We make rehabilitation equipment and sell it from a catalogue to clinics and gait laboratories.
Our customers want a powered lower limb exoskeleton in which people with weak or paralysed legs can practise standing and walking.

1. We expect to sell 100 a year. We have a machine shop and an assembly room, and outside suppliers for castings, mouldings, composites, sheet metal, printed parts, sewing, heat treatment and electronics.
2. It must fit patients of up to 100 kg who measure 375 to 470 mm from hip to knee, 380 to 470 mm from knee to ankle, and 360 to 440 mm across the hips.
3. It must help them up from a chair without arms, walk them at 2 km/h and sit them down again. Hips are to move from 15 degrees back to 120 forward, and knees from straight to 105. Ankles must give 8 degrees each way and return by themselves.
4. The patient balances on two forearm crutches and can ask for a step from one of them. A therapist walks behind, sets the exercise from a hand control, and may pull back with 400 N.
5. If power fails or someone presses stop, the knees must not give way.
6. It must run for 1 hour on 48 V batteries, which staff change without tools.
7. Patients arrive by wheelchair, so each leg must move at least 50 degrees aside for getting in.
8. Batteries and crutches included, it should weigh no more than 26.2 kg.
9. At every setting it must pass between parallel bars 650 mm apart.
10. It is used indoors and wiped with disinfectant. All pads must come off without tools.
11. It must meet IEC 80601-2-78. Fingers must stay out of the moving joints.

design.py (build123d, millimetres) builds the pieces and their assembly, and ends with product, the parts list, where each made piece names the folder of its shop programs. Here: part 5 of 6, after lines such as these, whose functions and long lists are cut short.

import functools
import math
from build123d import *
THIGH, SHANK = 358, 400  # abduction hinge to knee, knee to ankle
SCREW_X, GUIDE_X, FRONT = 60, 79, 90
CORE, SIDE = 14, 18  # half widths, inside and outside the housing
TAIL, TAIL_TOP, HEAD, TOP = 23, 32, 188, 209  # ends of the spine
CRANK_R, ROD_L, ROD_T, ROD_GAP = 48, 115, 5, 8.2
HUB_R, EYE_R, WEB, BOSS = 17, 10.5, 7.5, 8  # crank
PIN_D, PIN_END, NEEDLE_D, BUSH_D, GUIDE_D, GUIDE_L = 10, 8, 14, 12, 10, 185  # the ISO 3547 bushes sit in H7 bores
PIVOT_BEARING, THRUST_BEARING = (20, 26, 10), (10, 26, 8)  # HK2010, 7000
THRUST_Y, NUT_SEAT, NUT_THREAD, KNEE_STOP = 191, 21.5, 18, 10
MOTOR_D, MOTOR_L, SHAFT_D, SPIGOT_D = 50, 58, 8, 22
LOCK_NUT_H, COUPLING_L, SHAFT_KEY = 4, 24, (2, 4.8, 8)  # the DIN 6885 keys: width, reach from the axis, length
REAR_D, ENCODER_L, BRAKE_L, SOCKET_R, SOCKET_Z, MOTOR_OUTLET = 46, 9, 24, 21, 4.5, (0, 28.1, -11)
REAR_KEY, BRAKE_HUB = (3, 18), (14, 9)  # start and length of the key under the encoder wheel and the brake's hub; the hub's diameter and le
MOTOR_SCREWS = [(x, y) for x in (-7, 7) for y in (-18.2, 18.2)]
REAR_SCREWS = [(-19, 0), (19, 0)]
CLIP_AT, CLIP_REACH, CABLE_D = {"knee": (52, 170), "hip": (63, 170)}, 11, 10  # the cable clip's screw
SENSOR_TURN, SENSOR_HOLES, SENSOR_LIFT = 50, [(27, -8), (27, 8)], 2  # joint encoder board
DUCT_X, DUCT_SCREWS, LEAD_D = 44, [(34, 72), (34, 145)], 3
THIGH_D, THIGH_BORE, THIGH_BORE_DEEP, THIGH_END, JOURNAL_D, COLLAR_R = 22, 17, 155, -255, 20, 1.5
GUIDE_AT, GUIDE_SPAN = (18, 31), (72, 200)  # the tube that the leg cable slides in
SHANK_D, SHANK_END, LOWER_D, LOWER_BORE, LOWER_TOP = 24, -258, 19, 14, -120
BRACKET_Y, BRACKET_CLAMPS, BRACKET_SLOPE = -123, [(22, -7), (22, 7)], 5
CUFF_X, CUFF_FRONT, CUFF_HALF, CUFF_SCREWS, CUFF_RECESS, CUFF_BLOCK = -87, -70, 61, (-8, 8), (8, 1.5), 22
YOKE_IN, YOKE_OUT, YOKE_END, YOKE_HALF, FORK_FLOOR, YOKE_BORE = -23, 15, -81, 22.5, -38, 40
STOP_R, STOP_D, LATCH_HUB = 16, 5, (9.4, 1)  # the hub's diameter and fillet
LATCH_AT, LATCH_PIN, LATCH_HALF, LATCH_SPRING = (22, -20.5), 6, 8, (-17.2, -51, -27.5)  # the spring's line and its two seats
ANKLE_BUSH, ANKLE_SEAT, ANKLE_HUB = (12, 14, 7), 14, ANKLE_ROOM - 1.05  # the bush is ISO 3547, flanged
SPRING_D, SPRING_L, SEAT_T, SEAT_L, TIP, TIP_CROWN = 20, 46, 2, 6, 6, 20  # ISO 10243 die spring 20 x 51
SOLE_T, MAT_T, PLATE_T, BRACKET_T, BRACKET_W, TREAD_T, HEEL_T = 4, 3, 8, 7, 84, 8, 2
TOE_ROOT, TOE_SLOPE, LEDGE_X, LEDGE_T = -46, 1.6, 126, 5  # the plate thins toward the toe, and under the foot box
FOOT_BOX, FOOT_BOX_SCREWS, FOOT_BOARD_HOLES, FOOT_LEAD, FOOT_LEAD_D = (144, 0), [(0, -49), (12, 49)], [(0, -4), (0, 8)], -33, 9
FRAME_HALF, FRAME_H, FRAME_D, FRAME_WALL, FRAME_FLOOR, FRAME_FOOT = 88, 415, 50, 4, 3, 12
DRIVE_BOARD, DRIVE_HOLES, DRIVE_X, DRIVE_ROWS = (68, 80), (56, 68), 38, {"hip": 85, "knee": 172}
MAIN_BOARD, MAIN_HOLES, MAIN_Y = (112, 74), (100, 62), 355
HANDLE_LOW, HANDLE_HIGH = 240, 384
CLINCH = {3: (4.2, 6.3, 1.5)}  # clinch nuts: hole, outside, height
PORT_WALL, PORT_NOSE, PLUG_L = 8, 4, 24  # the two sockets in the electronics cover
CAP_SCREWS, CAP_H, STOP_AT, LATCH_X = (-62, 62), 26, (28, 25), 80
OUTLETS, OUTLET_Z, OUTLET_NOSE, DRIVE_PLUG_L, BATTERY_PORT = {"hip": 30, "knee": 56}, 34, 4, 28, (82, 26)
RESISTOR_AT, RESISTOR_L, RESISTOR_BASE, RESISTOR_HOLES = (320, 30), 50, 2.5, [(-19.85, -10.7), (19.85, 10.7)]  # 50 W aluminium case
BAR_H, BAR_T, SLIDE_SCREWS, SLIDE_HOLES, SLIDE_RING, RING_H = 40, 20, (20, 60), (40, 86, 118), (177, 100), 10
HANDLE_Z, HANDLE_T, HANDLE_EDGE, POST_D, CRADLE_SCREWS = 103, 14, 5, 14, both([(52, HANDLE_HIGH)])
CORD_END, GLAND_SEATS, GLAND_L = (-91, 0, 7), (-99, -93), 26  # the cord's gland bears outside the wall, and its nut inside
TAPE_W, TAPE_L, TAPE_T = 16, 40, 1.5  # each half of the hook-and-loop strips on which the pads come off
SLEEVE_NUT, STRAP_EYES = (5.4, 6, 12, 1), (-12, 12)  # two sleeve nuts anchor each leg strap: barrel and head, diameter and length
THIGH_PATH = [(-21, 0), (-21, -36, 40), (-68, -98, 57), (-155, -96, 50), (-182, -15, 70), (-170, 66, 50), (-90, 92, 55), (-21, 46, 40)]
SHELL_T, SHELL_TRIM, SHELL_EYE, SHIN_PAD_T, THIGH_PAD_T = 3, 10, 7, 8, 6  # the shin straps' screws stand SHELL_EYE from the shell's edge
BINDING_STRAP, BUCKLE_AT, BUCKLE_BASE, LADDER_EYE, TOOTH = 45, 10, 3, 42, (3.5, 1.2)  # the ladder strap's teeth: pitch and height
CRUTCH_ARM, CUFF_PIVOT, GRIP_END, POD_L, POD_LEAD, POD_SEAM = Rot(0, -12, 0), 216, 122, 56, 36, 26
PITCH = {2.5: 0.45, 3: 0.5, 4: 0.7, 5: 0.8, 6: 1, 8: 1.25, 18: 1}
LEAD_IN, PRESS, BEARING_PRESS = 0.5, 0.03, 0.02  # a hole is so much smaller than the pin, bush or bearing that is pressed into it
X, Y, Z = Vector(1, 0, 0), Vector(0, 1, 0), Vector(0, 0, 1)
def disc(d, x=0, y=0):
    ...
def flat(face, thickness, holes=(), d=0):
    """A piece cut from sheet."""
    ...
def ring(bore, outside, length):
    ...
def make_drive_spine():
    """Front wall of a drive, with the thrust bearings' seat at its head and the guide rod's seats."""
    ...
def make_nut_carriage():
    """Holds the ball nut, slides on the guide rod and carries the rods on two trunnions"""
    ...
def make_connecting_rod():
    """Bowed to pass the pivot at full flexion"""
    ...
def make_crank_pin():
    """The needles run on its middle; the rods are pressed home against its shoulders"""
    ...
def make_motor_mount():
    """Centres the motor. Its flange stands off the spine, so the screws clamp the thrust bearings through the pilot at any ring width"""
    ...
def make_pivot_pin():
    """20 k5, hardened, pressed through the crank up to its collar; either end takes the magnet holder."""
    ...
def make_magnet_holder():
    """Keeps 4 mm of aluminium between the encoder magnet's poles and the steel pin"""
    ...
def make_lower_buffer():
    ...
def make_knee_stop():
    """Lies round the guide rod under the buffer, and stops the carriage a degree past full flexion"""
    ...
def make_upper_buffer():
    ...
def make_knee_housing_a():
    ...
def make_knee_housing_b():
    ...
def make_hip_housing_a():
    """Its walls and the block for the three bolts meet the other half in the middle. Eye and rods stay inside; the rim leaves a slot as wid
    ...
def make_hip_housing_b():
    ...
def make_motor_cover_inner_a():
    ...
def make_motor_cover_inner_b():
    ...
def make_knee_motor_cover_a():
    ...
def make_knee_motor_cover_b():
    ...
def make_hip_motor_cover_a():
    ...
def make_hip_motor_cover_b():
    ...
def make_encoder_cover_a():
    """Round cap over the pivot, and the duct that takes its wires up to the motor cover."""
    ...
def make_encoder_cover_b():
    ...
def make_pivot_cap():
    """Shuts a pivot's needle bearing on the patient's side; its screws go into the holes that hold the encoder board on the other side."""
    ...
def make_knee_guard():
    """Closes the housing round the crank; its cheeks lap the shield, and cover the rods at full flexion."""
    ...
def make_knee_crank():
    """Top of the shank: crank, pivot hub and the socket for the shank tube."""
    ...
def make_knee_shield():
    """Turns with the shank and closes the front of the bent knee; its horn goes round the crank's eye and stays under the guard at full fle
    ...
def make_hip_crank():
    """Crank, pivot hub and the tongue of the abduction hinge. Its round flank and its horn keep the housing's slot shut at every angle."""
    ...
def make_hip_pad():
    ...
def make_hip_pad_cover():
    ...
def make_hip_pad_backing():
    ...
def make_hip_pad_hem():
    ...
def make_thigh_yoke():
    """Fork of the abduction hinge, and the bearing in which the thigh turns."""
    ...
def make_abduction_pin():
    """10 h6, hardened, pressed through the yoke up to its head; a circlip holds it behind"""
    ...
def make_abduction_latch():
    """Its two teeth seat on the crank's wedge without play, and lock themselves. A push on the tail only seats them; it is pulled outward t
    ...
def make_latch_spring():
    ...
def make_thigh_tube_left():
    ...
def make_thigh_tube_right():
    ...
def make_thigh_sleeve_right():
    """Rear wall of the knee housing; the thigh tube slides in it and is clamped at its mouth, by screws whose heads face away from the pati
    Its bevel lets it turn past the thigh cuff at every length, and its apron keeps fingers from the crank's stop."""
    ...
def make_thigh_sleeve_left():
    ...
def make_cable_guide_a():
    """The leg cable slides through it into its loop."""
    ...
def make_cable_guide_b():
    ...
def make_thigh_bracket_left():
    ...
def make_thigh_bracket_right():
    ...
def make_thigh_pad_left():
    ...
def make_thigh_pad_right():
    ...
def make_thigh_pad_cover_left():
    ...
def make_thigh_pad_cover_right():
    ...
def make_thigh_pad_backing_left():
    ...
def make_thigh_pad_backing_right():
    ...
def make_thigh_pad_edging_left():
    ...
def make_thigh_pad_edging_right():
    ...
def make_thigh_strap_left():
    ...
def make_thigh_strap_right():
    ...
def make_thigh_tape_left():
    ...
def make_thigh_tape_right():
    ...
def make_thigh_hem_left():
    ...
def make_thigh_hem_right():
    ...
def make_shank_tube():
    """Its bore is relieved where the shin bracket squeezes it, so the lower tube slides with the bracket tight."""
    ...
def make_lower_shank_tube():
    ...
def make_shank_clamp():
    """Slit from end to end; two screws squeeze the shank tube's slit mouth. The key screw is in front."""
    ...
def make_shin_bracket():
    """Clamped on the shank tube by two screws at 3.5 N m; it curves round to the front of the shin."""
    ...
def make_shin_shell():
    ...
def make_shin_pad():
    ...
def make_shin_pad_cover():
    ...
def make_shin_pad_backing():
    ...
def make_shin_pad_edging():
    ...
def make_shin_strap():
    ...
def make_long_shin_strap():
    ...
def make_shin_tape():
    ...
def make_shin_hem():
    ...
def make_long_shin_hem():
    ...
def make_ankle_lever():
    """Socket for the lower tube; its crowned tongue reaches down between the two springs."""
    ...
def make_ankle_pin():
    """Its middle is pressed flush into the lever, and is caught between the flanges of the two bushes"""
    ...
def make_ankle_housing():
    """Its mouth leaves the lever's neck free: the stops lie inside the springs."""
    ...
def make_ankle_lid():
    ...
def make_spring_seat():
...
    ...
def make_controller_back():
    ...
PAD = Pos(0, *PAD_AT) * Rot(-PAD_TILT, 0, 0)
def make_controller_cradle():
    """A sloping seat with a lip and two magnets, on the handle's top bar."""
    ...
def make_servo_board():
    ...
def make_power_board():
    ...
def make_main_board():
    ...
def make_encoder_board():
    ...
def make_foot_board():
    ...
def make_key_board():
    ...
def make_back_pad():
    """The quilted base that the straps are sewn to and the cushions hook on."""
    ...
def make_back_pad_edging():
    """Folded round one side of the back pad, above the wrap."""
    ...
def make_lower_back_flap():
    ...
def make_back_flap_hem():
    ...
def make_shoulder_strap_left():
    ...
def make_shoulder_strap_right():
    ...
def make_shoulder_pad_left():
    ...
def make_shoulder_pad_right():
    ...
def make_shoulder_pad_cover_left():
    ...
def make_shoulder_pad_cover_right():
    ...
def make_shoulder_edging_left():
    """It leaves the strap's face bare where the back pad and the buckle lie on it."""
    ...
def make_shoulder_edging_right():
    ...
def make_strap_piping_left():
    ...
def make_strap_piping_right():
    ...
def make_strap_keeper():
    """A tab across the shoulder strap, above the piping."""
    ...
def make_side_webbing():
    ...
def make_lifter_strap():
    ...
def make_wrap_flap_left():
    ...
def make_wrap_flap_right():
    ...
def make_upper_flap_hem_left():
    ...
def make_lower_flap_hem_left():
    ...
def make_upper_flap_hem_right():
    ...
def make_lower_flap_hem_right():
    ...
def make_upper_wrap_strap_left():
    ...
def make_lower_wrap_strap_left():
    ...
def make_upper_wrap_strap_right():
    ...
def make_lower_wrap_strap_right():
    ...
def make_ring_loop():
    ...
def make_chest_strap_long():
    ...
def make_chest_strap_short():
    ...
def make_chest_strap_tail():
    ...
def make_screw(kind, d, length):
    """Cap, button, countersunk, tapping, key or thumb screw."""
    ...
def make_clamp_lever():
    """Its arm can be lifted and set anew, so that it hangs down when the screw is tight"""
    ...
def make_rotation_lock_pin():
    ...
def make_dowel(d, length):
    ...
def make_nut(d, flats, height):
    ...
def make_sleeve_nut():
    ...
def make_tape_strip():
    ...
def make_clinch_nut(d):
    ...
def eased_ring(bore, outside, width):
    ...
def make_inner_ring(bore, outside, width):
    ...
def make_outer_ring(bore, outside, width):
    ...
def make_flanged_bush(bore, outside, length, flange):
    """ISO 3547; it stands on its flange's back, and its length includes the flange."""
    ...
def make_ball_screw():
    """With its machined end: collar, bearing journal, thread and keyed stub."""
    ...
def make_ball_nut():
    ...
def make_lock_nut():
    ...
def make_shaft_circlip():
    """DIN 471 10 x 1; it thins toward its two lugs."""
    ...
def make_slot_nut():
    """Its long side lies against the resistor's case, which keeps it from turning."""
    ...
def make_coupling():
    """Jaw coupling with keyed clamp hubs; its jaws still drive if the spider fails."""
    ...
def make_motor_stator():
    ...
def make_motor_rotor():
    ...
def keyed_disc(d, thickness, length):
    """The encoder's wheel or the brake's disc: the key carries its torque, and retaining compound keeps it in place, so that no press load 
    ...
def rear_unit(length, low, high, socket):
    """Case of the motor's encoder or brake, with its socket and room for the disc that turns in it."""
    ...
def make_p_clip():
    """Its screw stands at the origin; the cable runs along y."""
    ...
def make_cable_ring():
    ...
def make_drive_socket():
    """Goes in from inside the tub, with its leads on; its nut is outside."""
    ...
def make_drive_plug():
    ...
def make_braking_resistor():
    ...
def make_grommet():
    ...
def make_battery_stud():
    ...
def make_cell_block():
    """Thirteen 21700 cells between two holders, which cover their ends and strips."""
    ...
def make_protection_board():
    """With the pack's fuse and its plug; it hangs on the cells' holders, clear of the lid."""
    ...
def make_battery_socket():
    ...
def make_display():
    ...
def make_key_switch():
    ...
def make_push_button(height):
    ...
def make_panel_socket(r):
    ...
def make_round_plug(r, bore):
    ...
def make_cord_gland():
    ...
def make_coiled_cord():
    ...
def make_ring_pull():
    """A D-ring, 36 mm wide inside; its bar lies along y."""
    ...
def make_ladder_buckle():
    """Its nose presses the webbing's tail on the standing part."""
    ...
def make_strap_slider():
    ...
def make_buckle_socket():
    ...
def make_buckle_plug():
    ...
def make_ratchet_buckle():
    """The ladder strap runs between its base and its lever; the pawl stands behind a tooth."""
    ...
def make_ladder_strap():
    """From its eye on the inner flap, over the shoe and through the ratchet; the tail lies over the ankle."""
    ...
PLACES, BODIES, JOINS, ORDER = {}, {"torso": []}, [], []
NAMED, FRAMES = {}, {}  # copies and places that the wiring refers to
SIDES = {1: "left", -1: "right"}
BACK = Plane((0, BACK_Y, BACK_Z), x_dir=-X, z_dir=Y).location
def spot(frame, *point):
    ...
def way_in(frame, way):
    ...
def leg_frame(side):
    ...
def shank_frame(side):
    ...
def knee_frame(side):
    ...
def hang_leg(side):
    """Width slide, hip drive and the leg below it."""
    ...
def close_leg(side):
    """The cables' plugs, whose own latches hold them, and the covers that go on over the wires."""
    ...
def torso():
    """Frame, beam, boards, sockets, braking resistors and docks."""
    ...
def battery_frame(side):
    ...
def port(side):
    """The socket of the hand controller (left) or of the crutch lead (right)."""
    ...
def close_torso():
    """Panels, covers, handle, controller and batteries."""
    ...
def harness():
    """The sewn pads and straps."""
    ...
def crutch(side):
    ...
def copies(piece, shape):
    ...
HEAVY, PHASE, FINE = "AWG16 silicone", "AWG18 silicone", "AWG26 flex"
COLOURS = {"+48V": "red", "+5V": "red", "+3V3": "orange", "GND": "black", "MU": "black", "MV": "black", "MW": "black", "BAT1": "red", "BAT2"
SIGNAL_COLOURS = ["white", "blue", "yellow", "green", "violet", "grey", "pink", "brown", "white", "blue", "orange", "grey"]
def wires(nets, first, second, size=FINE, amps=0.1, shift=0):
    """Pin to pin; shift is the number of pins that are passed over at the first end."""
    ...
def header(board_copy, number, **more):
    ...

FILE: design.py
def terminal(piece, by, frame, at, out, row=X, **more):
    return {"on": piece, "by": by, "at": spot(frame, *at), "out": way_in(frame, out), "row": way_in(frame, row), **more}


def hold(frame, at, along, **how):
    return {**how, "at": spot(frame, *at), "along": way_in(frame, along)}


def inside(side, *points):
    """Points of the back unit, with x toward that side."""
    return [spot(BACK, -side * x, y, z) for x, y, z in points]


def braid(*via):
    return {"via": list(via), "cover": "braid"}


def link(name, after, first, second, way, nets, size=FINE, amps=0.1, holds=None, **run):
    """A harness with two ends."""
    return {"name": name, "after": after, "ends": {"a": first, "b": second}, "holds": holds or {}, "runs": [{"via": ["a", *way, "b"], **run}], "wires": wires(nets, "a", "b", size, amps)}


PHASES, MOTOR_SIGNALS = "MU MV MW", "+5V GND CLK DATA CS"
JOINT_SIGNALS, BRAKE_LEADS = {"hip": "+5V GND ANGLE", "knee": "+5V GND ANGLE TOE HEEL"}, "BRAKE+ BRAKE-"


def drive_signals(kind):
    return f"{MOTOR_SIGNALS} {BRAKE_LEADS} {JOINT_SIGNALS[kind]}"


def outlet_leads(side, kind):
    """From a servo board to its socket in the tub's wall; the signal lead's last wire earths the socket's shell."""
    name, knee = f"{SIDES[side]} {kind}", kind == "knee"
    back = lambda y, pitch: terminal(NAMED[f"{name} outlet"], "lead", FRAMES[f"{name} outlet"], (0, y * side, -18), -Z, pitch=pitch)
    way = [100, *inside(side, (40, 100, 28), (44, 66, OUTLET_Z))] if knee else [54, *inside(side, (42, 22, 24))]
    signals = link(f"Signal lead {name}", NAMED["boards"], header(NAMED[f"{name} servo"], 4), back(-2, 1), [148 if knee else 88 + 12 * side], drive_signals(kind))
    signals["wires"].append(["GND", "a.13", f"b.{len(signals['wires']) + 1}", f"{FINE} green", 0.1])
    return [link(f"Phase lead {name}", NAMED["boards"], header(NAMED[f"{name} servo"], 2), back(4, 3), way, PHASES, PHASE, 4.8, cover="twisted"), signals]


def screened(nets, mm2, d, amps, shift=0):
    """A cable from a drive's plug to where its jacket ends."""
    cores = [[net, str(k + 1 + shift), str(k + 1 + shift), COLOURS.get(net) or SIGNAL_COLOURS[k], amps] for k, net in enumerate(nets.split())]
    return {"kind": f"{len(cores)}x{mm2} screened robot cable", "d": d, "from": "plug", "to": "strip", "cores": cores}


def drive_cable(side, kind):
    """From its plug on the back unit to the motor, encoders and brake."""
    word, knee = SIDES[side], kind == "knee"
    name, out = f"{word} {kind}", -side if knee else side
    frame, motor, clip, rear = FRAMES[name], FRAMES[f"{name} motor"], FRAMES[f"{name} clip"] * Pos(CLIP_REACH, 0, CABLE_D / 2 + 1.7), MOTOR_L + SOCKET_Z
    on_drive, outside = lambda *points: [spot(frame, u, v, out * w) for u, v, w in points], lambda *points: [Vector(side * x, y, z) for x, y, z in points]
    ends = {"plug": terminal(NAMED[f"{name} outlet"], "push-pull 15", FRAMES[f"{name} outlet"], (0, 0, OUTLET_NOSE + DRIVE_PLUG_L), Z, drawn=NAMED[f"{name} plug"], amps=16, mm2=1, keyed=f"the {kind} key"),
            "strip": hold(clip, (0, out * 9, 0), Y * out, by="strip", body=f"{word} thigh" if knee else f"{name} housing"), "angle": header(NAMED[f"{name} sensor"], 1),
            "motor": terminal(NAMED[f"{name} motor"], "MR30", motor, MOTOR_OUTLET, -Z), "encoder": terminal(NAMED[f"{name} encoder"], "JST GH 5", motor, (0, SOCKET_R - 1.4, rear), Y)}
    holds = {"clip": hold(clip, (0, 0, 0), Y, by=NAMED[f"{name} clip"]), "band": hold(motor, (0, MOTOR_D / 2 + 1.6, 40), Z, by="tape", on=NAMED[f"{name} motor"])}
    runs = [["clip", 9, "strip"], ["strip", *([40] if knee else [46, *on_drive((49, 194, 27))]), *on_drive((SCREW_X, TOP, 28)), "motor"],
            ["strip", 108, *on_drive((49, 212, 25.5), (48, 244, 24.5)), "band", 26, "encoder"], ["band", 37, "brake"],
            {"via": ["strip", 188 if knee else 168, *on_drive(*[(53, 191, 24)] * knee, (DUCT_X, 172, SIDE + 3), (DUCT_X, 60, SIDE + 3)), "angle"], "in": NAMED[f"{name} duct"]}]
    core = "AWG28 flex"
    cores = wires(PHASES, "strip", "motor", "AWG20 flex", 4.8) + wires(MOTOR_SIGNALS, "strip", "encoder", core, shift=3) + wires(BRAKE_LEADS, "strip", "brake", core, 0.3, shift=8) + wires(JOINT_SIGNALS[kind], "strip", "angle", core, shift=10)
    ends["brake"] = terminal(NAMED[f"{name} brake"], "JST PH 2", motor, (0, SOCKET_R, rear + ENCODER_L), Y)
    if knee:
        holds.update({part: hold(FRAMES[f"{word} {part}"], (0, 0, RING_H), Y, by=NAMED[f"{word} {part} ring"]) for part in ("slide", "yoke")})
        guide = [spot(knee_frame(side), GUIDE_AT[0], y, out * GUIDE_AT[1]) for y in (GUIDE_SPAN[1] + 10, GUIDE_SPAN[0])]
        runs += [braid("plug", 155, *outside((152, 172, 1070), (170, 150, 1040)), "slide", 335, *outside((183, -15, 1005), (192, -50, 930)), "yoke",
                                            640, *outside((214, -30, 783)), *guide, *on_drive((18, 10, 38), (62, -30, 38), (106, 12, 34), (92, 80, 28)), "clip")]
    else:
        runs.append(braid("plug", 290, *on_drive((80, 204, -42), (135, 195, -44), (160, 186, -8), (120, 181, 24)), "clip"))
    cables = [screened(PHASES, 0.5, 5.3, 4.8), screened(drive_signals(kind), 0.08, 4.9 if knee else 4.7, 0.3, shift=3)]
    return {"name": f"{'Leg' if knee else 'Hip'} cable {word}", "after": NAMED[f"{word} knee plug"], "ends": ends, "holds": holds, "runs": runs, "wires": cores, "cables": cables}


def foot_cables(side):
    """Down the back of the shank, with a bow for the knee, one for the shank's length and one for the ankle."""
    word, knee = SIDES[side], knee_frame(side)
    box, pcb = FRAMES[f"{word} foot"], NAMED[f"{word} foot board"]
    tie = lambda piece, y, r, way=-X: hold(knee, Y * y + way * (r + LEAD_D / 2), Y, tie=NAMED[f"{word} {piece}"])
    holds = {"knee": hold(FRAMES[f"{word} knee sensor"], (-21.7, 0, LEAD_D / 2 - SENSOR_LIFT), X, by=NAMED[f"{word} knee duct"]), "socket": tie("knee crank", -90, 15, -Z * side),
             "tube": tie("shank", -180, SHANK_D / 2), "ankle": tie("ankle", 70 - SHANK, 14.3), "foot": hold(box, (0, 43, LEAD_D / 2), Y, by=NAMED[f"{word} foot box"])}
    way = [11, "knee", 100, spot(knee, -24, -42, -side * 30), "socket", 102, spot(knee, -12, -135, -side * 17), "tube", 260, spot(knee, -90, -255, 0), "ankle", 200, spot(knee, -55, -SHANK, -side * 22), spot(box, 0, 70, 14), "foot", 17]
    return [link(f"Foot cable {word}", NAMED[f"{word} leg"], header(NAMED[f"{word} knee sensor"], 2), header(pcb, 1), way, "+5V GND TOE HEEL", holds=holds, cover="braid"),
            link(f"Insole lead {word}", pcb, header(pcb, 2, fitted_in_place=True), terminal(NAMED[f"{word} foot sensor"], "lead", box, (0, FOOT_LEAD, -LEDGE_T), Z, pitch=1.25), [23], "TOEIN +3V3 HEELIN")]


def wiring():
    power, main, boards, made = "Power board-1", "Main board-1", NAMED["boards"], []
    for k, (side, word) in enumerate(SIDES.items()):
        wall = {"wall": hold(BACK, (-side * 81.5, 135, 30), Y, by="tape", on="Torso frame-1")}
        socket = terminal(NAMED[f"{word} socket"], "lead", battery_frame(side), (0, 0, -5), -Z, pitch=7)
        way = [140, *inside(side, (66, 232, 43), (69, 172, 36)), "wall", 115, *inside(side, (72, 96, 27), (FRAME_HALF, *BATTERY_PORT))]
        made.append(link(f"Battery lead {word}", boards, header(power, k + 1, keyed="pins here, sleeves at the drive outlets", fitted_in_place=True), socket, way, f"GND BAT{k + 1}", HEAVY, 8, wall))
        feeds = {"hip": [150, *inside(side, (18 + 5 * side, 215, 41), (33 + 15 * side, 140, 41))], "knee": [47]}
        for j, kind in enumerate(DRIVE_ROWS):
            servo = NAMED[f"{word} {kind} servo"]
            made += [link(f"Feed {word} {kind}", boards, header(power, 3 + 2 * k + j), header(servo, 1), feeds[kind], "GND +48V", HEAVY, 4.8),
                     link(f"Bus {word} {kind}", boards, header(power, 7 + 2 * k + j), header(servo, 3), [45 if j else 132], "CANH CANL GND ENABLE", cover="twisted"), *outlet_leads(side, kind), drive_cable(side, kind)]
        resistor = terminal(NAMED[f"{word} resistor"], "lead", BACK * resistor_seat(-side), (-RESISTOR_L / 2, 0, 8), -X, Y, pitch=5)
        made += [link(f"Resistor lead {word}", boards, header(power, 14 + k, keyed="either fits either"), resistor, [145 if side > 0 else 60], "DUMP +48V", PHASE, 3.9), *foot_cables(side)]
    rear = lambda side: terminal(NAMED[f"{SIDES[side]} port"], "lead", port(side), (0, 0, -14), -Z, pitch=1.2)
    for word, side, number, colour, nets in (("Stop", 1, 12, "red", "STOP1 STOP2 ALIVE ENABLE"), ("Power", -1, 13, "black", "WAKE ON")):
        button = terminal(f"{word} button-1", "lead", BACK, (side * STOP_AT[0], FRAME_H + CAP_H - 16, STOP_AT[1]), -Y, pitch=3)
        floor = {"floor": hold(BACK, (side * 65, MAIN_Y, FRAME_FLOOR + 1), Y, by="tape", on="Torso frame-1")}
        made.append(link(f"{word} lead", "@top cap", header(power, number, keyed=f"{colour} housing"), button, [78, "floor", 90], nets, holds=floor, cover="twisted"))
    pod, stick = FRAMES["pod"], FRAMES["right crutch"]
    plug = terminal(NAMED["right port"], "push-pull 2", port(-1), (0, 0, PORT_NOSE + PLUG_L), Z, drawn="Lead plug-1", fitted_in_place=True)
    ties = {"handle": hold(BACK, (78, HANDLE_LOW + 34, HANDLE_Z - 1.4), Y, tie="Handle frame-1"), "arm": hold(stick * CRUTCH_ARM, (-11.5, 0, 151), Z, tie="Crutch frame-2"),
            "wrist": hold(stick * CRUTCH_ARM, (-12.5, 0, 55), Z, tie="Crutch frame-2"), "tube": hold(stick, (-16.5, 0, -10), Z, tie="Crutch frame-2"), "pod": hold(pod, (0, -18, POD_LEAD), Y, by="glue", on="Crutch pod-1")}
    lead = [100, *inside(-1, (106, 315, 82)), "handle", 860, *inside(-1, (98, 240, 96), (190, 195, 62), (265, 90, 30), (320, -110, -50), (310, 20, -125), (275, 60, -165)),
            "arm", 98, "wrist", 67, "tube", 400, spot(stick, 40, 28, -140), "pod", 22]
    return made + [
        link("Logic link", boards, header(power, 11), header(main, 1), [45], "+5V GND CANH CANL TX RX", amps=0.5),
        link("Controller port", "@rear panel", header(main, 2), rear(1), [95], "PAD5V GND PADTX PADRX"),
        link("Crutch port", "@rear panel", header(main, 3), rear(-1), [95], "STEP GND"),
        link("Controller tail", "Coiled cord-1", header("Key board-1", 1), terminal("Coiled cord-1", "lead", BACK * PAD, CORD_END, X, Y, pitch=1), [50, spot(BACK * PAD, -74, 13, 6)], "+5V GND PADTX PADRX"),
        link("Crutch lead", "Lead plug-1", plug, terminal("Step button-1", "lead", pod, (0, 0, POD_L - 16), -Z, pitch=2), lead, "STEP GND", holds=ties, cover="sleeve")]


# ======== What each piece is

BLACK, NYLON, CLOTH = "#1d1e24 anodised aluminium", "#2b2d34 plastic", "#1c1d24 fabric"
MADE = [
    ("aluminium 7075-T6", BLACK, "Drive spine, Knee housing A, Knee housing B, Hip housing A, Hip housing B, Knee crank, Hip crank, Thigh yoke, Thigh sleeve left, Thigh sleeve right, Shank tube, "
                                 "Shank clamp, Shin bracket, Ankle lever, Ankle housing, Ankle lid, Foot bracket, Foot plate left, Foot plate right, Width slide"),
    ("aluminium 6061-T6", BLACK, "Motor mount, Torso frame, Pelvis beam, Handle frame, Handle post, Thigh bracket left, Thigh bracket right, Shin shell, Magnet holder, Knee stop"),
    ("aluminium 5052-H32", BLACK, "Back plate, Vent panel, Rear panel, Lap strip, Battery latch, Binding clamp"),
    ("spring steel", "blackened steel", "Heel stop"),
    ("alloy steel 42CrMo4", "blackened steel", "Nut carriage, Connecting rod, Thigh tube left, Thigh tube right, Lower shank tube, Spring seat, Ankle stop"),
    ("case-hardening steel 16MnCr5", "ground steel", "Pivot pin, Crank pin, Abduction pin, Ankle pin"),
    ("stainless steel 420", "stainless steel", "Abduction latch"),
    ("stainless spring steel 301", "stainless steel", "Latch spring"),
    ("PA12", NYLON, "Motor cover inner A, Motor cover inner B, Knee motor cover A, Knee motor cover B, Hip motor cover A, Hip motor cover B, Encoder cover A, Encoder cover B, Cable guide A, Cable guide B, "
                    "Electronics cover, Top cap, Battery case, Battery lid, Battery dock, Controller cradle, Controller back, Controller frame, Crutch pod"),
    ("PA12", "#1d1e24 plastic", "Knee guard, Knee shield, Pivot cap, Foot box left, Foot box right"),
    ("PA12", "#403d3e plastic", "Controller front"),
    ("resin", "#1f9a55 plastic", "Enter key"), ("resin", "#9a9d9a plastic", "Arrow key, Menu key"), ("resin", "#e8a04a plastic", "Side key"), ("resin", "#f2e23a plastic", "Step key"),
    ("PC", "clear", "Display window"), ("silicone", "grey rubber", "Key mat"), ("foam", "black rubber", "Controller gasket, Cell pad, Toe tread, Heel tread"),
    ("rubber", "black rubber", "Lower buffer, Upper buffer, Sole"),
    ("rubber", "#8c1c24 rubber", "Sensor mat"),
    ("foam", "grey rubber", "Shoulder pad left, Shoulder pad right, Hip pad, Thigh pad left, Thigh pad right, Shin pad, Spine cushion, Side cushion, Lumbar cushion, Sacral cushion"),
    ("fabric", CLOTH, "Hip pad cover, Thigh pad cover left, Thigh pad cover right, Shin pad cover, Spine cushion cover, Side cushion cover left, Side cushion cover right, Lumbar cushion cover, Sacral cushion cover, "
                      "Shoulder pad cover left, Shoulder pad cover right, Hip pad backing, Thigh pad backing left, Thigh pad backing right, Shin pad backing, Spine cushion backing, Side cushion backing, Lumbar cushion backing, Sacral cushion backing"),
    ("fabric", CLOTH, "Back pad, Lower back flap, Wrap flap left, Wrap flap right, Thigh tape left, Thigh tape right, Shin tape, Side webbing, Lifter strap, Ring loop, Chest strap long, Chest strap short, Chest strap tail, "
                      "Strap keeper, Hip pad hem, Back flap hem, Thigh hem left, Thigh hem right, Shin hem, Long shin hem, Upper flap hem left, Lower flap hem left, Upper flap hem right, Lower flap hem right"),
    ("fabric", "#2c2e38 fabric", "Shoulder strap left, Shoulder strap right, Thigh strap left, Thigh strap right, Shin strap, Long shin strap, Foot binding left, Foot binding right, Inner binding left, Inner binding right, "
                                 "Upper wrap strap left, Lower wrap strap left, Upper wrap strap right, Lower wrap strap right"),
    ("fabric", "#b81c34 fabric", "Strap piping left, Strap piping right"),
    ("FR4", "green", "Servo board, Power board, Main board, Encoder board, Foot board, Key board"),
]


def thread(male, d, start, end, pitch=None):
    return {"male": male, "d": d, "pitch": pitch or PITCH[d], "from": start, "to": end}


def unit(name, material, finish, grams, *threads):
    return {"bought": name, "material": material, "finish": finish, "grams": grams, **({"threads": threads} if threads else {})}


def bought_pieces():
    motor, screw, brake = "brushless servo motor 48 V 210 W, 0.45 N m rated, 1.5 N m peak, 4500 rpm, 50 x 58, shaft keyed at both ends", "ball screw and nut 12 x 3, threaded nose, collared and keyed end, 4.2 kN", "permanent-magnet power-off brake 2 N m, 24 V 7 W, 46 x 24, keyed hub"
    encoder, pack, walker = "magnetic absolute kit encoder 5 V, 12 bits, SSI", "lithium-ion pack 48 V 5 Ah, 13 x 21700 in insulating holders, with protection board, thermistor and 20 A fuse", "forearm crutch"
    cord, ratchet = "coiled cord 4 x 0.14 mm2 with push-pull plug, key G, 24 V", "ratchet buckle with toothed ladder strap"
    pieces = {
        "Motor stator": unit(motor, "steel, copper, aluminium", "black anodised aluminium", 365, *(thread(False, 4, (*p, 0), (*p, 9)) for p in MOTOR_SCREWS), *(thread(False, 3, (*p, MOTOR_L), (*p, MOTOR_L - 8.5)) for p in REAR_SCREWS)),
        "Motor rotor": unit(motor, "steel with neodymium magnets", "nickel", 135),
        "Motor encoder": unit(encoder, "PBT", "black plastic", 20), "Motor encoder wheel": unit(encoder, "steel", "steel", 10),
        "Brake magnet": unit(brake, "steel", "zinc steel", 190), "Brake disc": unit(brake, "steel", "grey steel", 18),
        "Ball screw": unit(screw, "bearing steel", "bright steel", 130, thread(True, 10, (0, 0, THRUST_Y + 15.5), (0, 0, THRUST_Y + 20.5), 0.75)),
        "Ball nut": unit(screw, "bearing steel", "grey steel", 42, thread(True, NUT_THREAD, (0, 0, 0), (0, 0, -6))),
        "Lock nut": unit("bearing nut KM0, M10 x 0.75, with locking patch", "steel", "blackened steel", 4, thread(False, 10, (0, 0, 0), (0, 0, LOCK_NUT_H), 0.75)),
        "Coupling": unit("backlash-free jaw coupling 20 x 24, keyed clamp hubs, bores 8, 5 N m rated, 10 N m peak", "aluminium", "aluminium", 15),
        "Guide rod": unit(f"hardened and ground shaft 10 h6 x {GUIDE_L}", "hardened shaft steel", "ground steel", 113),
        "Needle bearing": unit("drawn cup needle bearing HK1015, 10 x 14 x 15", "bearing steel", "steel", 6),
        "Pivot bearing": unit("drawn cup needle bearing HK2010, 20 x 26 x 10, 8.2 kN static", "bearing steel", "steel", 12), "Pivot thrust washer": unit("hardened thrust washer 25 x 35 x 0.5", "spring steel", "steel", 1.9),
        "Guide bush": unit("wrapped composite bush 10 x 12 x 25", "steel, bronze, PTFE", "bronze", 6), "Rod bush": unit("wrapped composite bush 10 x 12 x 5", "steel, bronze, PTFE", "bronze", 1.2),
        "Abduction bush": unit("flanged composite bush 10 x 12 x 12", "steel, bronze, PTFE", "bronze", 4), "Upper thigh bush": unit("wrapped composite bush 20 x 23 x 10", "steel, bronze, PTFE", "bronze", 7.5),
        "Lower thigh bush": unit("flanged composite bush 20 x 23 x 11.5", "steel, bronze, PTFE", "bronze", 11), "Ankle bush": unit("flanged composite bush 12 x 14 x 7", "steel, bronze, PTFE", "bronze", 3.2),
        "Latch pin": unit("hardened dowel pin DIN 6325 6 x 45", "hardened steel", "ground steel", 10), "Shaft circlip": unit("shaft circlip DIN 471 10 x 1, groove 9.6 x 1.1", "spring steel", "blackened spring steel", 0.43),
        "Yoke pin": unit("hardened dowel pin DIN 6325 5 x 45", "hardened steel", "ground steel", 7), "Extension stop pin": unit("hardened dowel pin DIN 6325 8 x 36", "hardened steel", "ground steel", 14),
        "Encoder magnet": unit("diametric magnet 6 x 3", "neodymium", "nickel", 0.6), "Holding magnet": {"bought": "MAGNET 6x3"},
        "Board spacer": unit("nylon spacer 3.2 x 6 x 2", "PA6", "white plastic", 0.05), "Thin nut M8": {"bought": "ISO4035 M8"}, "Thin nut M4": {"bought": "ISO4035 M4"},
        "Slot nut": unit("rectangular slot nut M3, 10 x 6 x 2.4", "steel", "zinc steel", 1, thread(False, 3, (0, 0, 0), (0, 0, 2.4))),
        "Ankle spring": unit("die spring ISO 10243 20 x 51, heavy, 94 N/mm, free length 51", "spring steel", "red paint", 48),
        "Cable clip": unit("nylon P-clip 10", "PA6", "black plastic", 0.7), "Cable ring": unit("cushioned cable clamp on an M6 stud, for 10 mm", "PA6", "black plastic", 3, thread(True, 6, (0, 0, 0), (0, 0, -6))),
        "Braking resistor": unit("aluminium-housed braking resistor 15 ohm, 50 W, 250 W for 5 s, with leads", "aluminium", "#c9a23c anodised aluminium", 32),
        "Washer M8": {"bought": "ISO7089 M8", "finish": "blackened steel"}, "Pad washer": unit("large washer 5.3 x 15 x 1.2", "steel", "blackened steel", 1.5),
        "Pad sleeve": unit("spacer sleeve 5.3 x 8 x 3", "steel", "zinc steel", 0.7), "Binding washer": unit("large washer 4.3 x 15 x 1.2", "steel", "blackened steel", 1.5), "Lead bush": unit("nylon cable bush, bore 6", "PA6", "black plastic", 0.2),
        "Power button": unit("latching power switch 16 mm, flush, 60 V 1 A", "PA6", "black plastic", 8, thread(True, 16, (0, 0, 0), (0, 0, -12), 1)),
        "Grommet": unit("push-in grommet for a 12 mm hole in a 4 mm wall, bore 8", "rubber", "black rubber", 0.8),
        "Battery stud": unit("keyhole shoulder stud M4", "stainless steel", "stainless steel", 1.6, thread(True, 4, (0, 0, 0), (0, 0, -4))),
        "Cell block": unit(pack, "lithium-ion cells", "blue plastic", 940), "Protection board": unit(pack, "FR4", "green", 55),
        "Battery socket": unit("keyed blade socket, 2 poles, 60 V 30 A", "PA6", "yellow plastic", 4),
        "Display": unit("graphic LCD module 192 x 64, SPI, 3.3 V, 92 x 36", "glass", "#bcd3b4 plastic", 32),
        **dict.fromkeys(("Key switch", "Key plunger"), unit("surface-mount tactile switch 6 x 6, 5 high, 12 V 50 mA", "PA6", "black plastic", 0.15)),
        "Stop button": unit("latching stop switch 16 mm, two positive-opening contacts, normally closed, 60 V 1 A", "PA6", "#b81c1c plastic", 9, thread(True, 16, (0, 0, 0), (0, 0, -12), 1)),
        "Panel nut": unit("panel nut M16 x 1", "brass", "nickel", 3, thread(False, 16, (0, 0, 0), (0, 0, 3), 1)),
        "Step button": unit("push button 16 mm, normally open, 24 V 0.1 A", "PA6", "#555a68 plastic", 7),
        "Coiled cord": unit(cord, "TPU", "#17171a plastic", 70), "Cord plug": unit(cord, "brass", "black chrome", 7),
        **{f"{name} socket": unit(f"push-pull panel socket, {poles}, 24 V 2 A", "brass", "nickel", 6, thread(True, 8, (0, 0, 0), (0, 0, -12), 0.5)) for name, poles in (("Controller", "4 poles, key G"), ("Crutch", "2 poles, key B"))},
        "Socket nut": unit("panel nut M8 x 0.5", "brass", "nickel", 0.6, thread(False, 8, (0, 0, 0), (0, 0, 2), 0.5)), "Lead plug": unit("push-pull plug, 2 poles, key B", "brass", "black chrome", 7),
        "Ring pull": unit("D-ring 40 mm", "acetal", "#3a3c46 plastic", 2), "Ladder buckle": unit("ladder lock buckle 25 mm", "acetal", "black plastic", 4),
        "Strap slider": unit("sternum strap slider 20 mm", "acetal", "black plastic", 1.5),
        "Ratchet buckle": unit(ratchet, "aluminium", "aluminium", 16, thread(False, 4, (0, 0, 0), (0, 0, BUCKLE_BASE))), "Ladder strap": unit(ratchet, "TPU", "black plastic", 9),
        "Buckle socket": unit("sternum strap clip for 18 mm webbing", "pom", "black plastic", 2.1), "Buckle plug": unit("sternum strap clip for 18 mm webbing", "pom", "black plastic", 1.9),
        "Foot force sensor": unit("two-zone force sensing insole, 3.3 V", "PET", "grey plastic", 18),
        **dict.fromkeys(("Hook tape", "Loop tape"), unit(f"hook-and-loop tape {TAPE_W} x {TAPE_L}: self-adhesive hook, sew-on loop", "fabric", CLOTH, 0.3)),
        **dict.fromkeys(("Shin pad edging", "Thigh pad edging left", "Thigh pad edging right", "Shoulder edging left", "Shoulder edging right", "Back pad edging"), unit("coated nylon bias binding 20 wide, cut from the roll", "fabric", CLOTH, 2)),
        "Sleeve nut": unit("flat-head sleeve nut M4, barrel 5.4 x 6, head 12", "steel", "blackened steel", 1.3, thread(False, 4, (0, 0, -SLEEVE_NUT[3]), (0, 0, SLEEVE_NUT[1]))),
        "Cord gland": unit("sealed cable gland M8 x 1 with cord clamp and spiral bend guard, for 3 to 5 mm", "PA6", "black plastic", 2.5, thread(True, 8, (0, 0, 0), (0, 0, -8), 1)),
        "Gland nut": unit("gland lock nut M8 x 1", "brass", "nickel", 0.6, thread(False, 8, (0, 0, 0), (0, 0, 2), 1)),
    }
    for part, material, finish, grams in (("frame", "aluminium", "#33374a paint", 270), ("leg", "aluminium", "#33374a paint", 140), ("tip", "rubber", "black rubber", 40), ("grip", "rubber", "black rubber", 55), ("cuff", "PP", "#1c1d24 plastic", 85)):
        pieces[f"Crutch {part}"] = unit(walker, material, finish, grams)
    for part, grams in (("outer", 13), ("inner", 6)):
        pieces[f"Thrust bearing {part} ring"] = unit("angular contact ball bearing 7000, 10 x 26 x 8", "bearing steel", "ground steel", grams)
    for kind, key in (("Hip", "A"), ("Knee", "C")):
        poles = f"3 power contacts 100 V 16 A and 12 signal contacts, screened, key {key}"
        pieces[f"{kind} socket"] = unit(f"hybrid push-pull panel socket, {poles}", "brass", "nickel", 18, thread(True, 16, (0, 0, -FRAME_WALL), (0, 0, OUTLET_NOSE), 1))
        pieces[f"{kind} plug"] = unit(f"hybrid push-pull plug, {poles}", "brass", "black chrome", 24)
    standards = {"Cap screw": "ISO4762", "Button screw": "ISO7380", "Countersunk screw": "ISO10642", "Tapping screw": "TAPPING", "Dowel": "ISO2338"}
    for name in PLACES:
        kind, _, size = name.rpartition(" ")
        if kind in standards:
            pieces[name] = {"bought": f"{standards[kind]} {size}", "finish": "blackened steel"}
    pieces["Key screw M6x12"] = unit("dog point set screw ISO 4028 M6 x 12", "steel", "blackened steel", 1.9, thread(True, 6, (0, 0, 0), (0, 0, -9)))
    pieces["Clamp lever M8x25"] = unit("adjustable clamping lever M8 x 25, arm 63", "steel", "black paint", 70, thread(True, 8, (0, 0, 0), (0, 0, -25)))
    for d, length, finish, grams in ((4, 10, "blackened steel", 5), (8, 20, "stainless steel", 40)):
        pieces[f"Thumb screw M{d}x{length}"] = unit(f"knurled thumb screw M{d} x {length}", "stainless steel", finish, grams, thread(True, d, (0, 0, 0), (0, 0, -length)))
    for d, (_, _, height) in CLINCH.items():
        pieces[f"Clinch nut M{d}"] = unit(f"self-clinching nut M{d}, knurled", "steel", "zinc steel", d / 6, thread(False, d, (0, 0, -1.9), (0, 0, height)))
    pieces["Rotation lock pin"] = unit("self-locking ball lock pin, diameter 6, grip 45, hardened 17-4 PH, 35 kN in double shear", "hardened stainless steel", "stainless steel", 24)
    return pieces


def patient_loads():
    """What the patient puts on the cuffs at the drives' peak torque in standing up, and the therapist's pull on the handle."""
    loads = [{"on": "Handle frame-1", "newtons": 400, "way": Y, "at": spot(BACK, 76, 300, HANDLE_Z + HANDLE_T / 2)}]
    for k, (side, word) in enumerate(SIDES.items(), 1):
        loads += [{"on": f"Shin shell-{k}", "newtons": 900, "way": -Y, "at": spot(shank_frame(side), side * CUFF_X, CUFF_FRONT + SHELL_T, BRACKET_Y)},
                  {"on": f"Thigh bracket {word}-1", "newtons": 475, "way": -Y, "at": spot(leg_frame(side), side * THIGH_PATH[2][0], THIGH_PATH[2][1] + 12, -145)}]
    return loads


def stride(swing, stance):
    """One step: the leg is lifted, swung through and set down."""
    return [{"move": {f"{swing} hip": 38, f"{swing} knee": 68, f"{stance} hip": 0, f"{stance} knee": 0}, "seconds": 1},
            {"move": {f"{swing} hip": 24, f"{swing} knee": 4, f"{swing} ankle": -6}, "seconds": 0.8},
            {"move": {f"{swing} hip": 0, f"{swing} knee": 0, f"{swing} ankle": 0}, "seconds": 0.9}]


if __name__ == "__main__":
    torso()
    for side in SIDES:
        hang_leg(side)
        close_leg(side)
    close_torso()
    harness()
    crutches = [part for side in SIDES for part in crutch(side)]

    assembly = Compound(children=[
        *copies("Torso frame", make_torso_frame()),  # Torso frame
        *copies("Pelvis beam", make_pelvis_beam()),  # Pelvis beam
        *copies("Dowel 6x20", make_dowel(6, 20)),  # Dowel 6x20
        *copies("Cap screw M6x20", make_screw("Cap", 6, 20)),  # Cap screw M6x20
        *copies("Back plate", make_back_plate()),  # Back plate
        *copies("Button screw M4x10", make_screw("Button", 4, 10)),  # Button screw M4x10
        *copies("Servo board", make_servo_board()),  # Servo board
        *copies("Hip socket", make_drive_socket()),  # Hip socket
        *copies("Panel nut", make_nut(16, 19, 3)),  # Panel nut
        *copies("Knee socket", make_drive_socket()),  # Knee socket
        *copies("Grommet", make_grommet()),  # Grommet
        *copies("Battery stud", make_battery_stud()),  # Battery stud
        *copies("Battery dock", make_battery_dock()),  # Battery dock
        *copies("Battery socket", make_battery_socket()),  # Battery socket
        *copies("Tapping screw 2.9x13", make_screw("Tapping", 2.9, 13)),  # Tapping screw 2.9x13
        *copies("Power board", make_power_board()),  # Power board
        *copies("Main board", make_main_board()),  # Main board
        *copies("Button screw M3x8", make_screw("Button", 3, 8)),  # Button screw M3x8
        *copies("Braking resistor", make_braking_resistor()),  # Braking resistor
        *copies("Countersunk screw M3x10", make_screw("Countersunk", 3, 10)),  # Countersunk screw M3x10
        *copies("Slot nut", make_slot_nut()),  # Slot nut
        *copies("Hip crank", make_hip_crank()),  # Hip crank
        *copies("Pivot pin", make_pivot_pin()),  # Pivot pin
        *copies("Magnet holder", make_magnet_holder()),  # Magnet holder
        *copies("Encoder magnet", flat(disc(6), 3)),  # Encoder magnet
        *copies("Needle bearing", ring(PIN_D + 0.04, NEEDLE_D, 15)),  # Needle bearing
        *copies("Abduction bush", make_flanged_bush(PIN_D, BUSH_D, 12, 18)),  # Abduction bush
        *copies("Drive spine", make_drive_spine()),  # Drive spine
        *copies("Lower buffer", make_lower_buffer()),  # Lower buffer
        *copies("Upper buffer", make_upper_buffer()),  # Upper buffer
        *copies("Nut carriage", make_nut_carriage()),  # Nut carriage
        *copies("Guide bush", ring(GUIDE_D + 0.04, BUSH_D + PRESS, 25)),  # Guide bush
        *copies("Ball screw", make_ball_screw()),  # Ball screw
        *copies("Ball nut", make_ball_nut()),  # Ball nut
        *copies("Guide rod", make_dowel(GUIDE_D, GUIDE_L)),  # Guide rod
        *copies("Thrust bearing outer ring", make_outer_ring(*THRUST_BEARING)),  # Thrust bearing outer ring
        *copies("Thrust bearing inner ring", make_inner_ring(*THRUST_BEARING)),  # Thrust bearing inner ring
        *copies("Lock nut", make_lock_nut()),  # Lock nut
        *copies("Coupling", make_coupling()),  # Coupling
        *copies("Motor mount", make_motor_mount()),  # Motor mount
        *copies("Cap screw M3x12", make_screw("Cap", 3, 12)),  # Cap screw M3x12
        *copies("Motor stator", make_motor_stator()),  # Motor stator
        *copies("Motor rotor", make_motor_rotor()),  # Motor rotor
        *copies("Cap screw M4x12", make_screw("Cap", 4, 12)),  # Cap screw M4x12
        *copies("Motor encoder", rear_unit(ENCODER_L, 2.5, 6.5, 7.9)),  # Motor encoder
        *copies("Motor encoder wheel", keyed_disc(28, 3, 3)),  # Motor encoder wheel
        *copies("Connecting rod", make_connecting_rod()),  # Connecting rod
        *copies("Rod bush", ring(PIN_D, BUSH_D + PRESS, ROD_T)),  # Rod bush
        *copies("Crank pin", make_crank_pin()),  # Crank pin
        *copies("Dowel 6x36", make_dowel(6, 36)),  # Dowel 6x36
        *copies("Hip housing B", make_hip_housing_b()),  # Hip housing B
        *copies("Pivot bearing", eased_ring(PIVOT_BEARING[0] + 0.05, PIVOT_BEARING[1], PIVOT_BEARING[2] - 0.1)),  # Pivot bearing
        *copies("Pivot thrust washer", ring(25, 35, BOSS - WEB)),  # Pivot thrust washer
        *copies("Pivot cap", make_pivot_cap()),  # Pivot cap
        *copies("Countersunk screw M3x6", make_screw("Countersunk", 3, 6)),  # Countersunk screw M3x6
        *copies("Extension stop pin", make_dowel(8, 2 * SIDE)),  # Extension stop pin
        *copies("Countersunk screw M4x12", make_screw("Countersunk", 4, 12)),  # Countersunk screw M4x12
        *copies("Countersunk screw M3x8", make_screw("Countersunk", 3, 8)),  # Countersunk screw M3x8
        *copies("Hip housing A", make_hip_housing_a()),  # Hip housing A
        *copies("Board spacer", ring(3.2, 6, SENSOR_LIFT)),  # Board spacer
        *copies("Encoder board", make_encoder_board()),  # Encoder board
        *copies("Cable clip", make_p_clip()),  # Cable clip
        *copies("Button screw M3x6", make_screw("Button", 3, 6)),  # Button screw M3x6
        *copies("Motor cover inner B", make_motor_cover_inner_b()),  # Motor cover inner B
        *copies("Width slide", make_width_slide()),  # Width slide
        *copies("Cap screw M8x40", make_screw("Cap", 8, 40)),  # Cap screw M8x40
        *copies("Cable ring", make_cable_ring()),  # Cable ring
        *copies("Hip pad", make_hip_pad()),  # Hip pad
        *copies("Hip pad cover", make_hip_pad_cover()),  # Hip pad cover
        *copies("Hip pad backing", make_hip_pad_backing()),  # Hip pad backing
        *copies("Hook tape", make_tape_strip()),  # Hook tape
        *copies("Loop tape", make_tape_strip()),  # Loop tape
        *copies("Hip pad hem", make_hip_pad_hem()),  # Hip pad hem
        *copies("Washer M8", ring(8.4, 16, 1.6)),  # Washer M8
        *copies("Clamp lever M8x25", make_clamp_lever()),  # Clamp lever M8x25
        *copies("Thigh sleeve left", make_thigh_sleeve_left()),  # Thigh sleeve left
        *copies("Thigh sleeve right", make_thigh_sleeve_right()),  # Thigh sleeve right
        *copies("Thigh tube left", make_thigh_tube_left()),  # Thigh tube left
        *copies("Key screw M6x12", make_screw("Key", 6, 12)),  # Key screw M6x12
        *copies("Knee crank", make_knee_crank()),  # Knee crank
        *copies("Knee shield", make_knee_shield()),  # Knee shield
        *copies("Knee stop", make_knee_stop()),  # Knee stop
        *copies("Brake magnet", rear_unit(BRAKE_L, 2.9, 7.1, 6.2)),  # Brake magnet
        *copies("Brake disc", keyed_disc(31, 4, BRAKE_HUB[1])),  # Brake disc
        *copies("Cap screw M3x35", make_screw("Cap", 3, 35)),  # Cap screw M3x35
        *copies("Knee housing A", make_knee_housing_a()),  # Knee housing A
        *copies("Knee housing B", make_knee_housing_b()),  # Knee housing B
        *copies("Knee guard", make_knee_guard()),  # Knee guard
        *copies("Motor cover inner A", make_motor_cover_inner_a()),  # Motor cover inner A
        *copies("Shank tube", make_shank_tube()),  # Shank tube
        *copies("Dowel 5x30", make_dowel(5, 30)),  # Dowel 5x30
        *copies("Shin bracket", make_shin_bracket()),  # Shin bracket
        *copies("Cap screw M5x16", make_screw("Cap", 5, 16)),  # Cap screw M5x16
        *copies("Shin shell", make_shin_shell()),  # Shin shell
        *copies("Button screw M4x12", make_screw("Button", 4, 12)),  # Button screw M4x12
        *copies("Shin pad", make_shin_pad()),  # Shin pad
        *copies("Shin pad cover", make_shin_pad_cover()),  # Shin pad cover
        *copies("Shin pad backing", make_shin_pad_backing()),  # Shin pad backing
        *copies("Shin pad edging", make_shin_pad_edging()),  # Shin pad edging
        *copies("Shin strap", make_shin_strap()),  # Shin strap
        *copies("Shin hem", make_shin_hem()),  # Shin hem
        *copies("Shin tape", make_shin_tape()),  # Shin tape
        *copies("Long shin strap", make_long_shin_strap()),  # Long shin strap
        *copies("Long shin hem", make_long_shin_hem()),  # Long shin hem
        *copies("Sleeve nut", make_sleeve_nut()),  # Sleeve nut
        *copies("Shank clamp", make_shank_clamp()),  # Shank clamp
        *copies("Ankle lever", make_ankle_lever()),  # Ankle lever
        *copies("Lower shank tube", make_lower_shank_tube()),  # Lower shank tube

        *copies("Ankle pin", make_ankle_pin()),  # Ankle pin
        *copies("Ankle housing", make_ankle_housing()),  # Ankle housing
        *copies("Ankle bush", make_flanged_bush(*ANKLE_BUSH, 20)),  # Ankle bush
        *copies("Ankle spring", ring(SPRING_D / 2, SPRING_D - 0.4, SPRING_L)),  # Ankle spring
        *copies("Spring seat", make_spring_seat()),  # Spring seat
        *copies("Ankle stop", make_ankle_stop()),  # Ankle stop
        *copies("Cap screw M8x20", make_screw("Cap", 8, 20)),  # Cap screw M8x20
        *copies("Thin nut M8", make_nut(8, 13, 4)),  # Thin nut M8
        *copies("Thumb screw M8x20", make_screw("Thumb", 8, 20)),  # Thumb screw M8x20
        *copies("Ankle lid", make_ankle_lid()),  # Ankle lid
        *copies("Foot plate left", make_foot_plate_left()),  # Foot plate left
        *copies("Foot plate right", make_foot_plate_right()),  # Foot plate right
        *copies("Foot force sensor", flat(sensor_outline(), MAT_T)),  # Foot force sensor
        *copies("Sensor mat", make_sensor_mat()),  # Sensor mat
        *copies("Sole", make_sole()),  # Sole
        *copies("Toe tread", make_toe_tread()),  # Toe tread
        *copies("Heel stop", make_heel_stop()),  # Heel stop
        *copies("Heel tread", make_heel_tread()),  # Heel tread
        *copies("Foot bracket", make_foot_bracket()),  # Foot bracket
        *copies("Countersunk screw M5x14", make_screw("Countersunk", 5, 14)),  # Countersunk screw M5x14
        *copies("Inner binding left", make_inner_binding_left()),  # Inner binding left
        *copies("Foot binding left", make_foot_binding_left()),  # Foot binding left
        *copies("Binding clamp", make_binding_clamp()),  # Binding clamp
        *copies("Ratchet buckle", make_ratchet_buckle()),  # Ratchet buckle
        *copies("Ladder strap", make_ladder_strap()),  # Ladder strap
        *copies("Binding washer", ring(4.3, 15, 1.2)),  # Binding washer
        *copies("Button screw M4x8", make_screw("Button", 4, 8)),  # Button screw M4x8
        *copies("Thin nut M4", make_nut(4, 7, 2.2)),  # Thin nut M4
        *copies("Lead bush", ring(6, 8.9, LEDGE_T)),  # Lead bush
        *copies("Foot board", make_foot_board()),  # Foot board
        *copies("Button screw M5x40", make_screw("Button", 5, 40)),  # Button screw M5x40
        *copies("Thigh yoke", make_thigh_yoke()),  # Thigh yoke
        *copies("Upper thigh bush", ring(JOURNAL_D + 0.04, JOURNAL_D + 3 + PRESS, 10)),  # Upper thigh bush
        *copies("Lower thigh bush", make_flanged_bush(JOURNAL_D, JOURNAL_D + 3, 11.5, 30)),  # Lower thigh bush
        *copies("Latch spring", make_latch_spring()),  # Latch spring
        *copies("Abduction latch", make_abduction_latch()),  # Abduction latch
        *copies("Latch pin", make_dowel(LATCH_PIN, 2 * YOKE_HALF)),  # Latch pin
        *copies("Yoke pin", make_dowel(STOP_D, 2 * YOKE_HALF)),  # Yoke pin
        *copies("Rotation lock pin", make_rotation_lock_pin()),  # Rotation lock pin
        *copies("Cable guide B", make_cable_guide_b()),  # Cable guide B
        *copies("Cap screw M4x16", make_screw("Cap", 4, 16)),  # Cap screw M4x16
        *copies("Thigh bracket left", make_thigh_bracket_left()),  # Thigh bracket left
        *copies("Button screw M5x16", make_screw("Button", 5, 16)),  # Button screw M5x16
        *copies("Thigh pad left", make_thigh_pad_left()),  # Thigh pad left
        *copies("Thigh pad cover left", make_thigh_pad_cover_left()),  # Thigh pad cover left
        *copies("Thigh pad backing left", make_thigh_pad_backing_left()),  # Thigh pad backing left
        *copies("Thigh pad edging left", make_thigh_pad_edging_left()),  # Thigh pad edging left
        *copies("Thigh strap left", make_thigh_strap_left()),  # Thigh strap left
        *copies("Thigh tape left", make_thigh_tape_left()),  # Thigh tape left
        *copies("Thigh hem left", make_thigh_hem_left()),  # Thigh hem left
        *copies("Abduction pin", make_abduction_pin()),  # Abduction pin
        *copies("Shaft circlip", make_shaft_circlip()),  # Shaft circlip
        *copies("Hip plug", make_drive_plug()),  # Hip plug
        *copies("Knee plug", make_drive_plug()),  # Knee plug
        *copies("Encoder cover A", make_encoder_cover_a()),  # Encoder cover A
        *copies("Hip motor cover A", make_hip_motor_cover_a()),  # Hip motor cover A
        *copies("Tapping screw 2.9x9.5", make_screw("Tapping", 2.9, 9.5)),  # Tapping screw 2.9x9.5
        *copies("Encoder cover B", make_encoder_cover_b()),  # Encoder cover B
        *copies("Knee motor cover B", make_knee_motor_cover_b()),  # Knee motor cover B
        *copies("Foot box left", make_foot_box_left()),  # Foot box left
        *copies("Thigh tube right", make_thigh_tube_right()),  # Thigh tube right
        *copies("Inner binding right", make_inner_binding_right()),  # Inner binding right
        *copies("Foot binding right", make_foot_binding_right()),  # Foot binding right
        *copies("Cable guide A", make_cable_guide_a()),  # Cable guide A
        *copies("Thigh bracket right", make_thigh_bracket_right()),  # Thigh bracket right
        *copies("Thigh pad right", make_thigh_pad_right()),  # Thigh pad right
        *copies("Thigh pad cover right", make_thigh_pad_cover_right()),  # Thigh pad cover right
        *copies("Thigh pad backing right", make_thigh_pad_backing_right()),  # Thigh pad backing right
        *copies("Thigh pad edging right", make_thigh_pad_edging_right()),  # Thigh pad edging right
        *copies("Thigh strap right", make_thigh_strap_right()),  # Thigh strap right
        *copies("Thigh tape right", make_thigh_tape_right()),  # Thigh tape right
        *copies("Thigh hem right", make_thigh_hem_right()),  # Thigh hem right
        *copies("Hip motor cover B", make_hip_motor_cover_b()),  # Hip motor cover B
        *copies("Knee motor cover A", make_knee_motor_cover_a()),  # Knee motor cover A
        *copies("Foot box right", make_foot_box_right()),  # Foot box right
        *copies("Top cap", make_top_cap()),  # Top cap
        *copies("Power button", make_push_button(3)),  # Power button
        *copies("Stop button", make_push_button(7)),  # Stop button
        *copies("Rear panel", make_rear_panel()),  # Rear panel
        *copies("Clinch nut M3", make_clinch_nut(3)),  # Clinch nut M3
        *copies("Lap strip", make_lap_strip()),  # Lap strip
        *copies("Vent panel", make_vent_panel()),  # Vent panel
        *copies("Electronics cover", make_electronics_cover()),  # Electronics cover
        *copies("Controller socket", make_panel_socket(2.5)),  # Controller socket
        *copies("Socket nut", make_nut(8, 10, 2)),  # Socket nut
        *copies("Crutch socket", make_panel_socket(2)),  # Crutch socket
        *copies("Button screw M3x20", make_screw("Button", 3, 20)),  # Button screw M3x20
        *copies("Handle post", make_handle_post()),  # Handle post
        *copies("Handle frame", make_handle_frame()),  # Handle frame
        *copies("Cap screw M6x70", make_screw("Cap", 6, 70)),  # Cap screw M6x70
        *copies("Controller cradle", make_controller_cradle()),  # Controller cradle
        *copies("Controller back", make_controller_back()),  # Controller back
        *copies("Holding magnet", flat(disc(6), 3)),  # Holding magnet
        *copies("Coiled cord", make_coiled_cord()),  # Coiled cord
        *copies("Cord plug", make_round_plug(2.5, 4.5)),  # Cord plug
        *copies("Key board", make_key_board()),  # Key board
        *copies("Display", make_display()),  # Display
        *copies("Key switch", make_key_switch()),  # Key switch
        *copies("Key plunger", flat(disc(3.5), 3)),  # Key plunger
        *copies("Enter key", make_enter_key()),  # Enter key
        *copies("Arrow key", make_arrow_key()),  # Arrow key
        *copies("Side key", make_side_key()),  # Side key
        *copies("Menu key", make_menu_key()),  # Menu key
        *copies("Step key", make_step_key()),  # Step key
        *copies("Controller front", make_controller_front()),  # Controller front
        *copies("Controller frame", make_controller_frame()),  # Controller frame
        *copies("Controller gasket", make_controller_gasket()),  # Controller gasket
        *copies("Key mat", make_key_mat()),  # Key mat
        *copies("Display window", make_display_window()),  # Display window
        *copies("Cord gland", make_cord_gland()),  # Cord gland
        *copies("Gland nut", make_nut(8, 10, 2)),  # Gland nut
        *copies("Battery case", make_battery_case()),  # Battery case
        *copies("Cell block", make_cell_block()),  # Cell block
        *copies("Cell pad", make_cell_pad()),  # Cell pad
        *copies("Protection board", make_protection_board()),  # Protection board
        *copies("Battery lid", make_battery_lid()),  # Battery lid
        *copies("Battery latch", make_battery_latch()),  # Battery latch
        *copies("Thumb screw M4x10", make_screw("Thumb", 4, 10)),  # Thumb screw M4x10
        *copies("Back pad", make_back_pad()),  # Back pad
        *copies("Lower back flap", make_lower_back_flap()),  # Lower back flap
        *copies("Back flap hem", make_back_flap_hem()),  # Back flap hem
        *copies("Back pad edging", make_back_pad_edging()),  # Back pad edging
        *copies("Shoulder strap left", make_shoulder_strap_left()),  # Shoulder strap left
        *copies("Shoulder pad left", make_shoulder_pad_left()),  # Shoulder pad left
        *copies("Shoulder pad cover left", make_shoulder_pad_cover_left()),  # Shoulder pad cover left
        *copies("Shoulder edging left", make_shoulder_edging_left()),  # Shoulder edging left
        *copies("Strap piping left", make_strap_piping_left()),  # Strap piping left
        *copies("Strap keeper", make_strap_keeper()),  # Strap keeper
        *copies("Ladder buckle", make_ladder_buckle()),  # Ladder buckle
        *copies("Ring loop", make_ring_loop()),  # Ring loop
        *copies("Side webbing", make_side_webbing()),  # Side webbing
        *copies("Lifter strap", make_lifter_strap()),  # Lifter strap
        *copies("Strap slider", make_strap_slider()),  # Strap slider
        *copies("Shoulder strap right", make_shoulder_strap_right()),  # Shoulder strap right
        *copies("Shoulder pad right", make_shoulder_pad_right()),  # Shoulder pad right
        *copies("Shoulder pad cover right", make_shoulder_pad_cover_right()),  # Shoulder pad cover right
        *copies("Shoulder edging right", make_shoulder_edging_right()),  # Shoulder edging right
        *copies("Strap piping right", make_strap_piping_right()),  # Strap piping right
        *copies("Chest strap long", make_chest_strap_long()),  # Chest strap long
        *copies("Chest strap short", make_chest_strap_short()),  # Chest strap short
        *copies("Chest strap tail", make_chest_strap_tail()),  # Chest strap tail
        *copies("Buckle socket", make_buckle_socket()),  # Buckle socket
        *copies("Buckle plug", make_buckle_plug()),  # Buckle plug
        *copies("Lower wrap strap left", make_lower_wrap_strap_left()),  # Lower wrap strap left
        *copies("Lower wrap strap right", make_lower_wrap_strap_right()),  # Lower wrap strap right
        *copies("Upper wrap strap left", make_upper_wrap_strap_left()),  # Upper wrap strap left
        *copies("Upper wrap strap right", make_upper_wrap_strap_right()),  # Upper wrap strap right
        *copies("Wrap flap left", make_wrap_flap_left()),  # Wrap flap left
        *copies("Upper flap hem left", make_upper_flap_hem_left()),  # Upper flap hem left
        *copies("Lower flap hem left", make_lower_flap_hem_left()),  # Lower flap hem left
        *copies("Wrap flap right", make_wrap_flap_right()),  # Wrap flap right
        *copies("Upper flap hem right", make_upper_flap_hem_right()),  # Upper flap hem right
        *copies("Lower flap hem right", make_lower_flap_hem_right()),  # Lower flap hem right
        *copies("Ring pull", make_ring_pull()),  # Ring pull
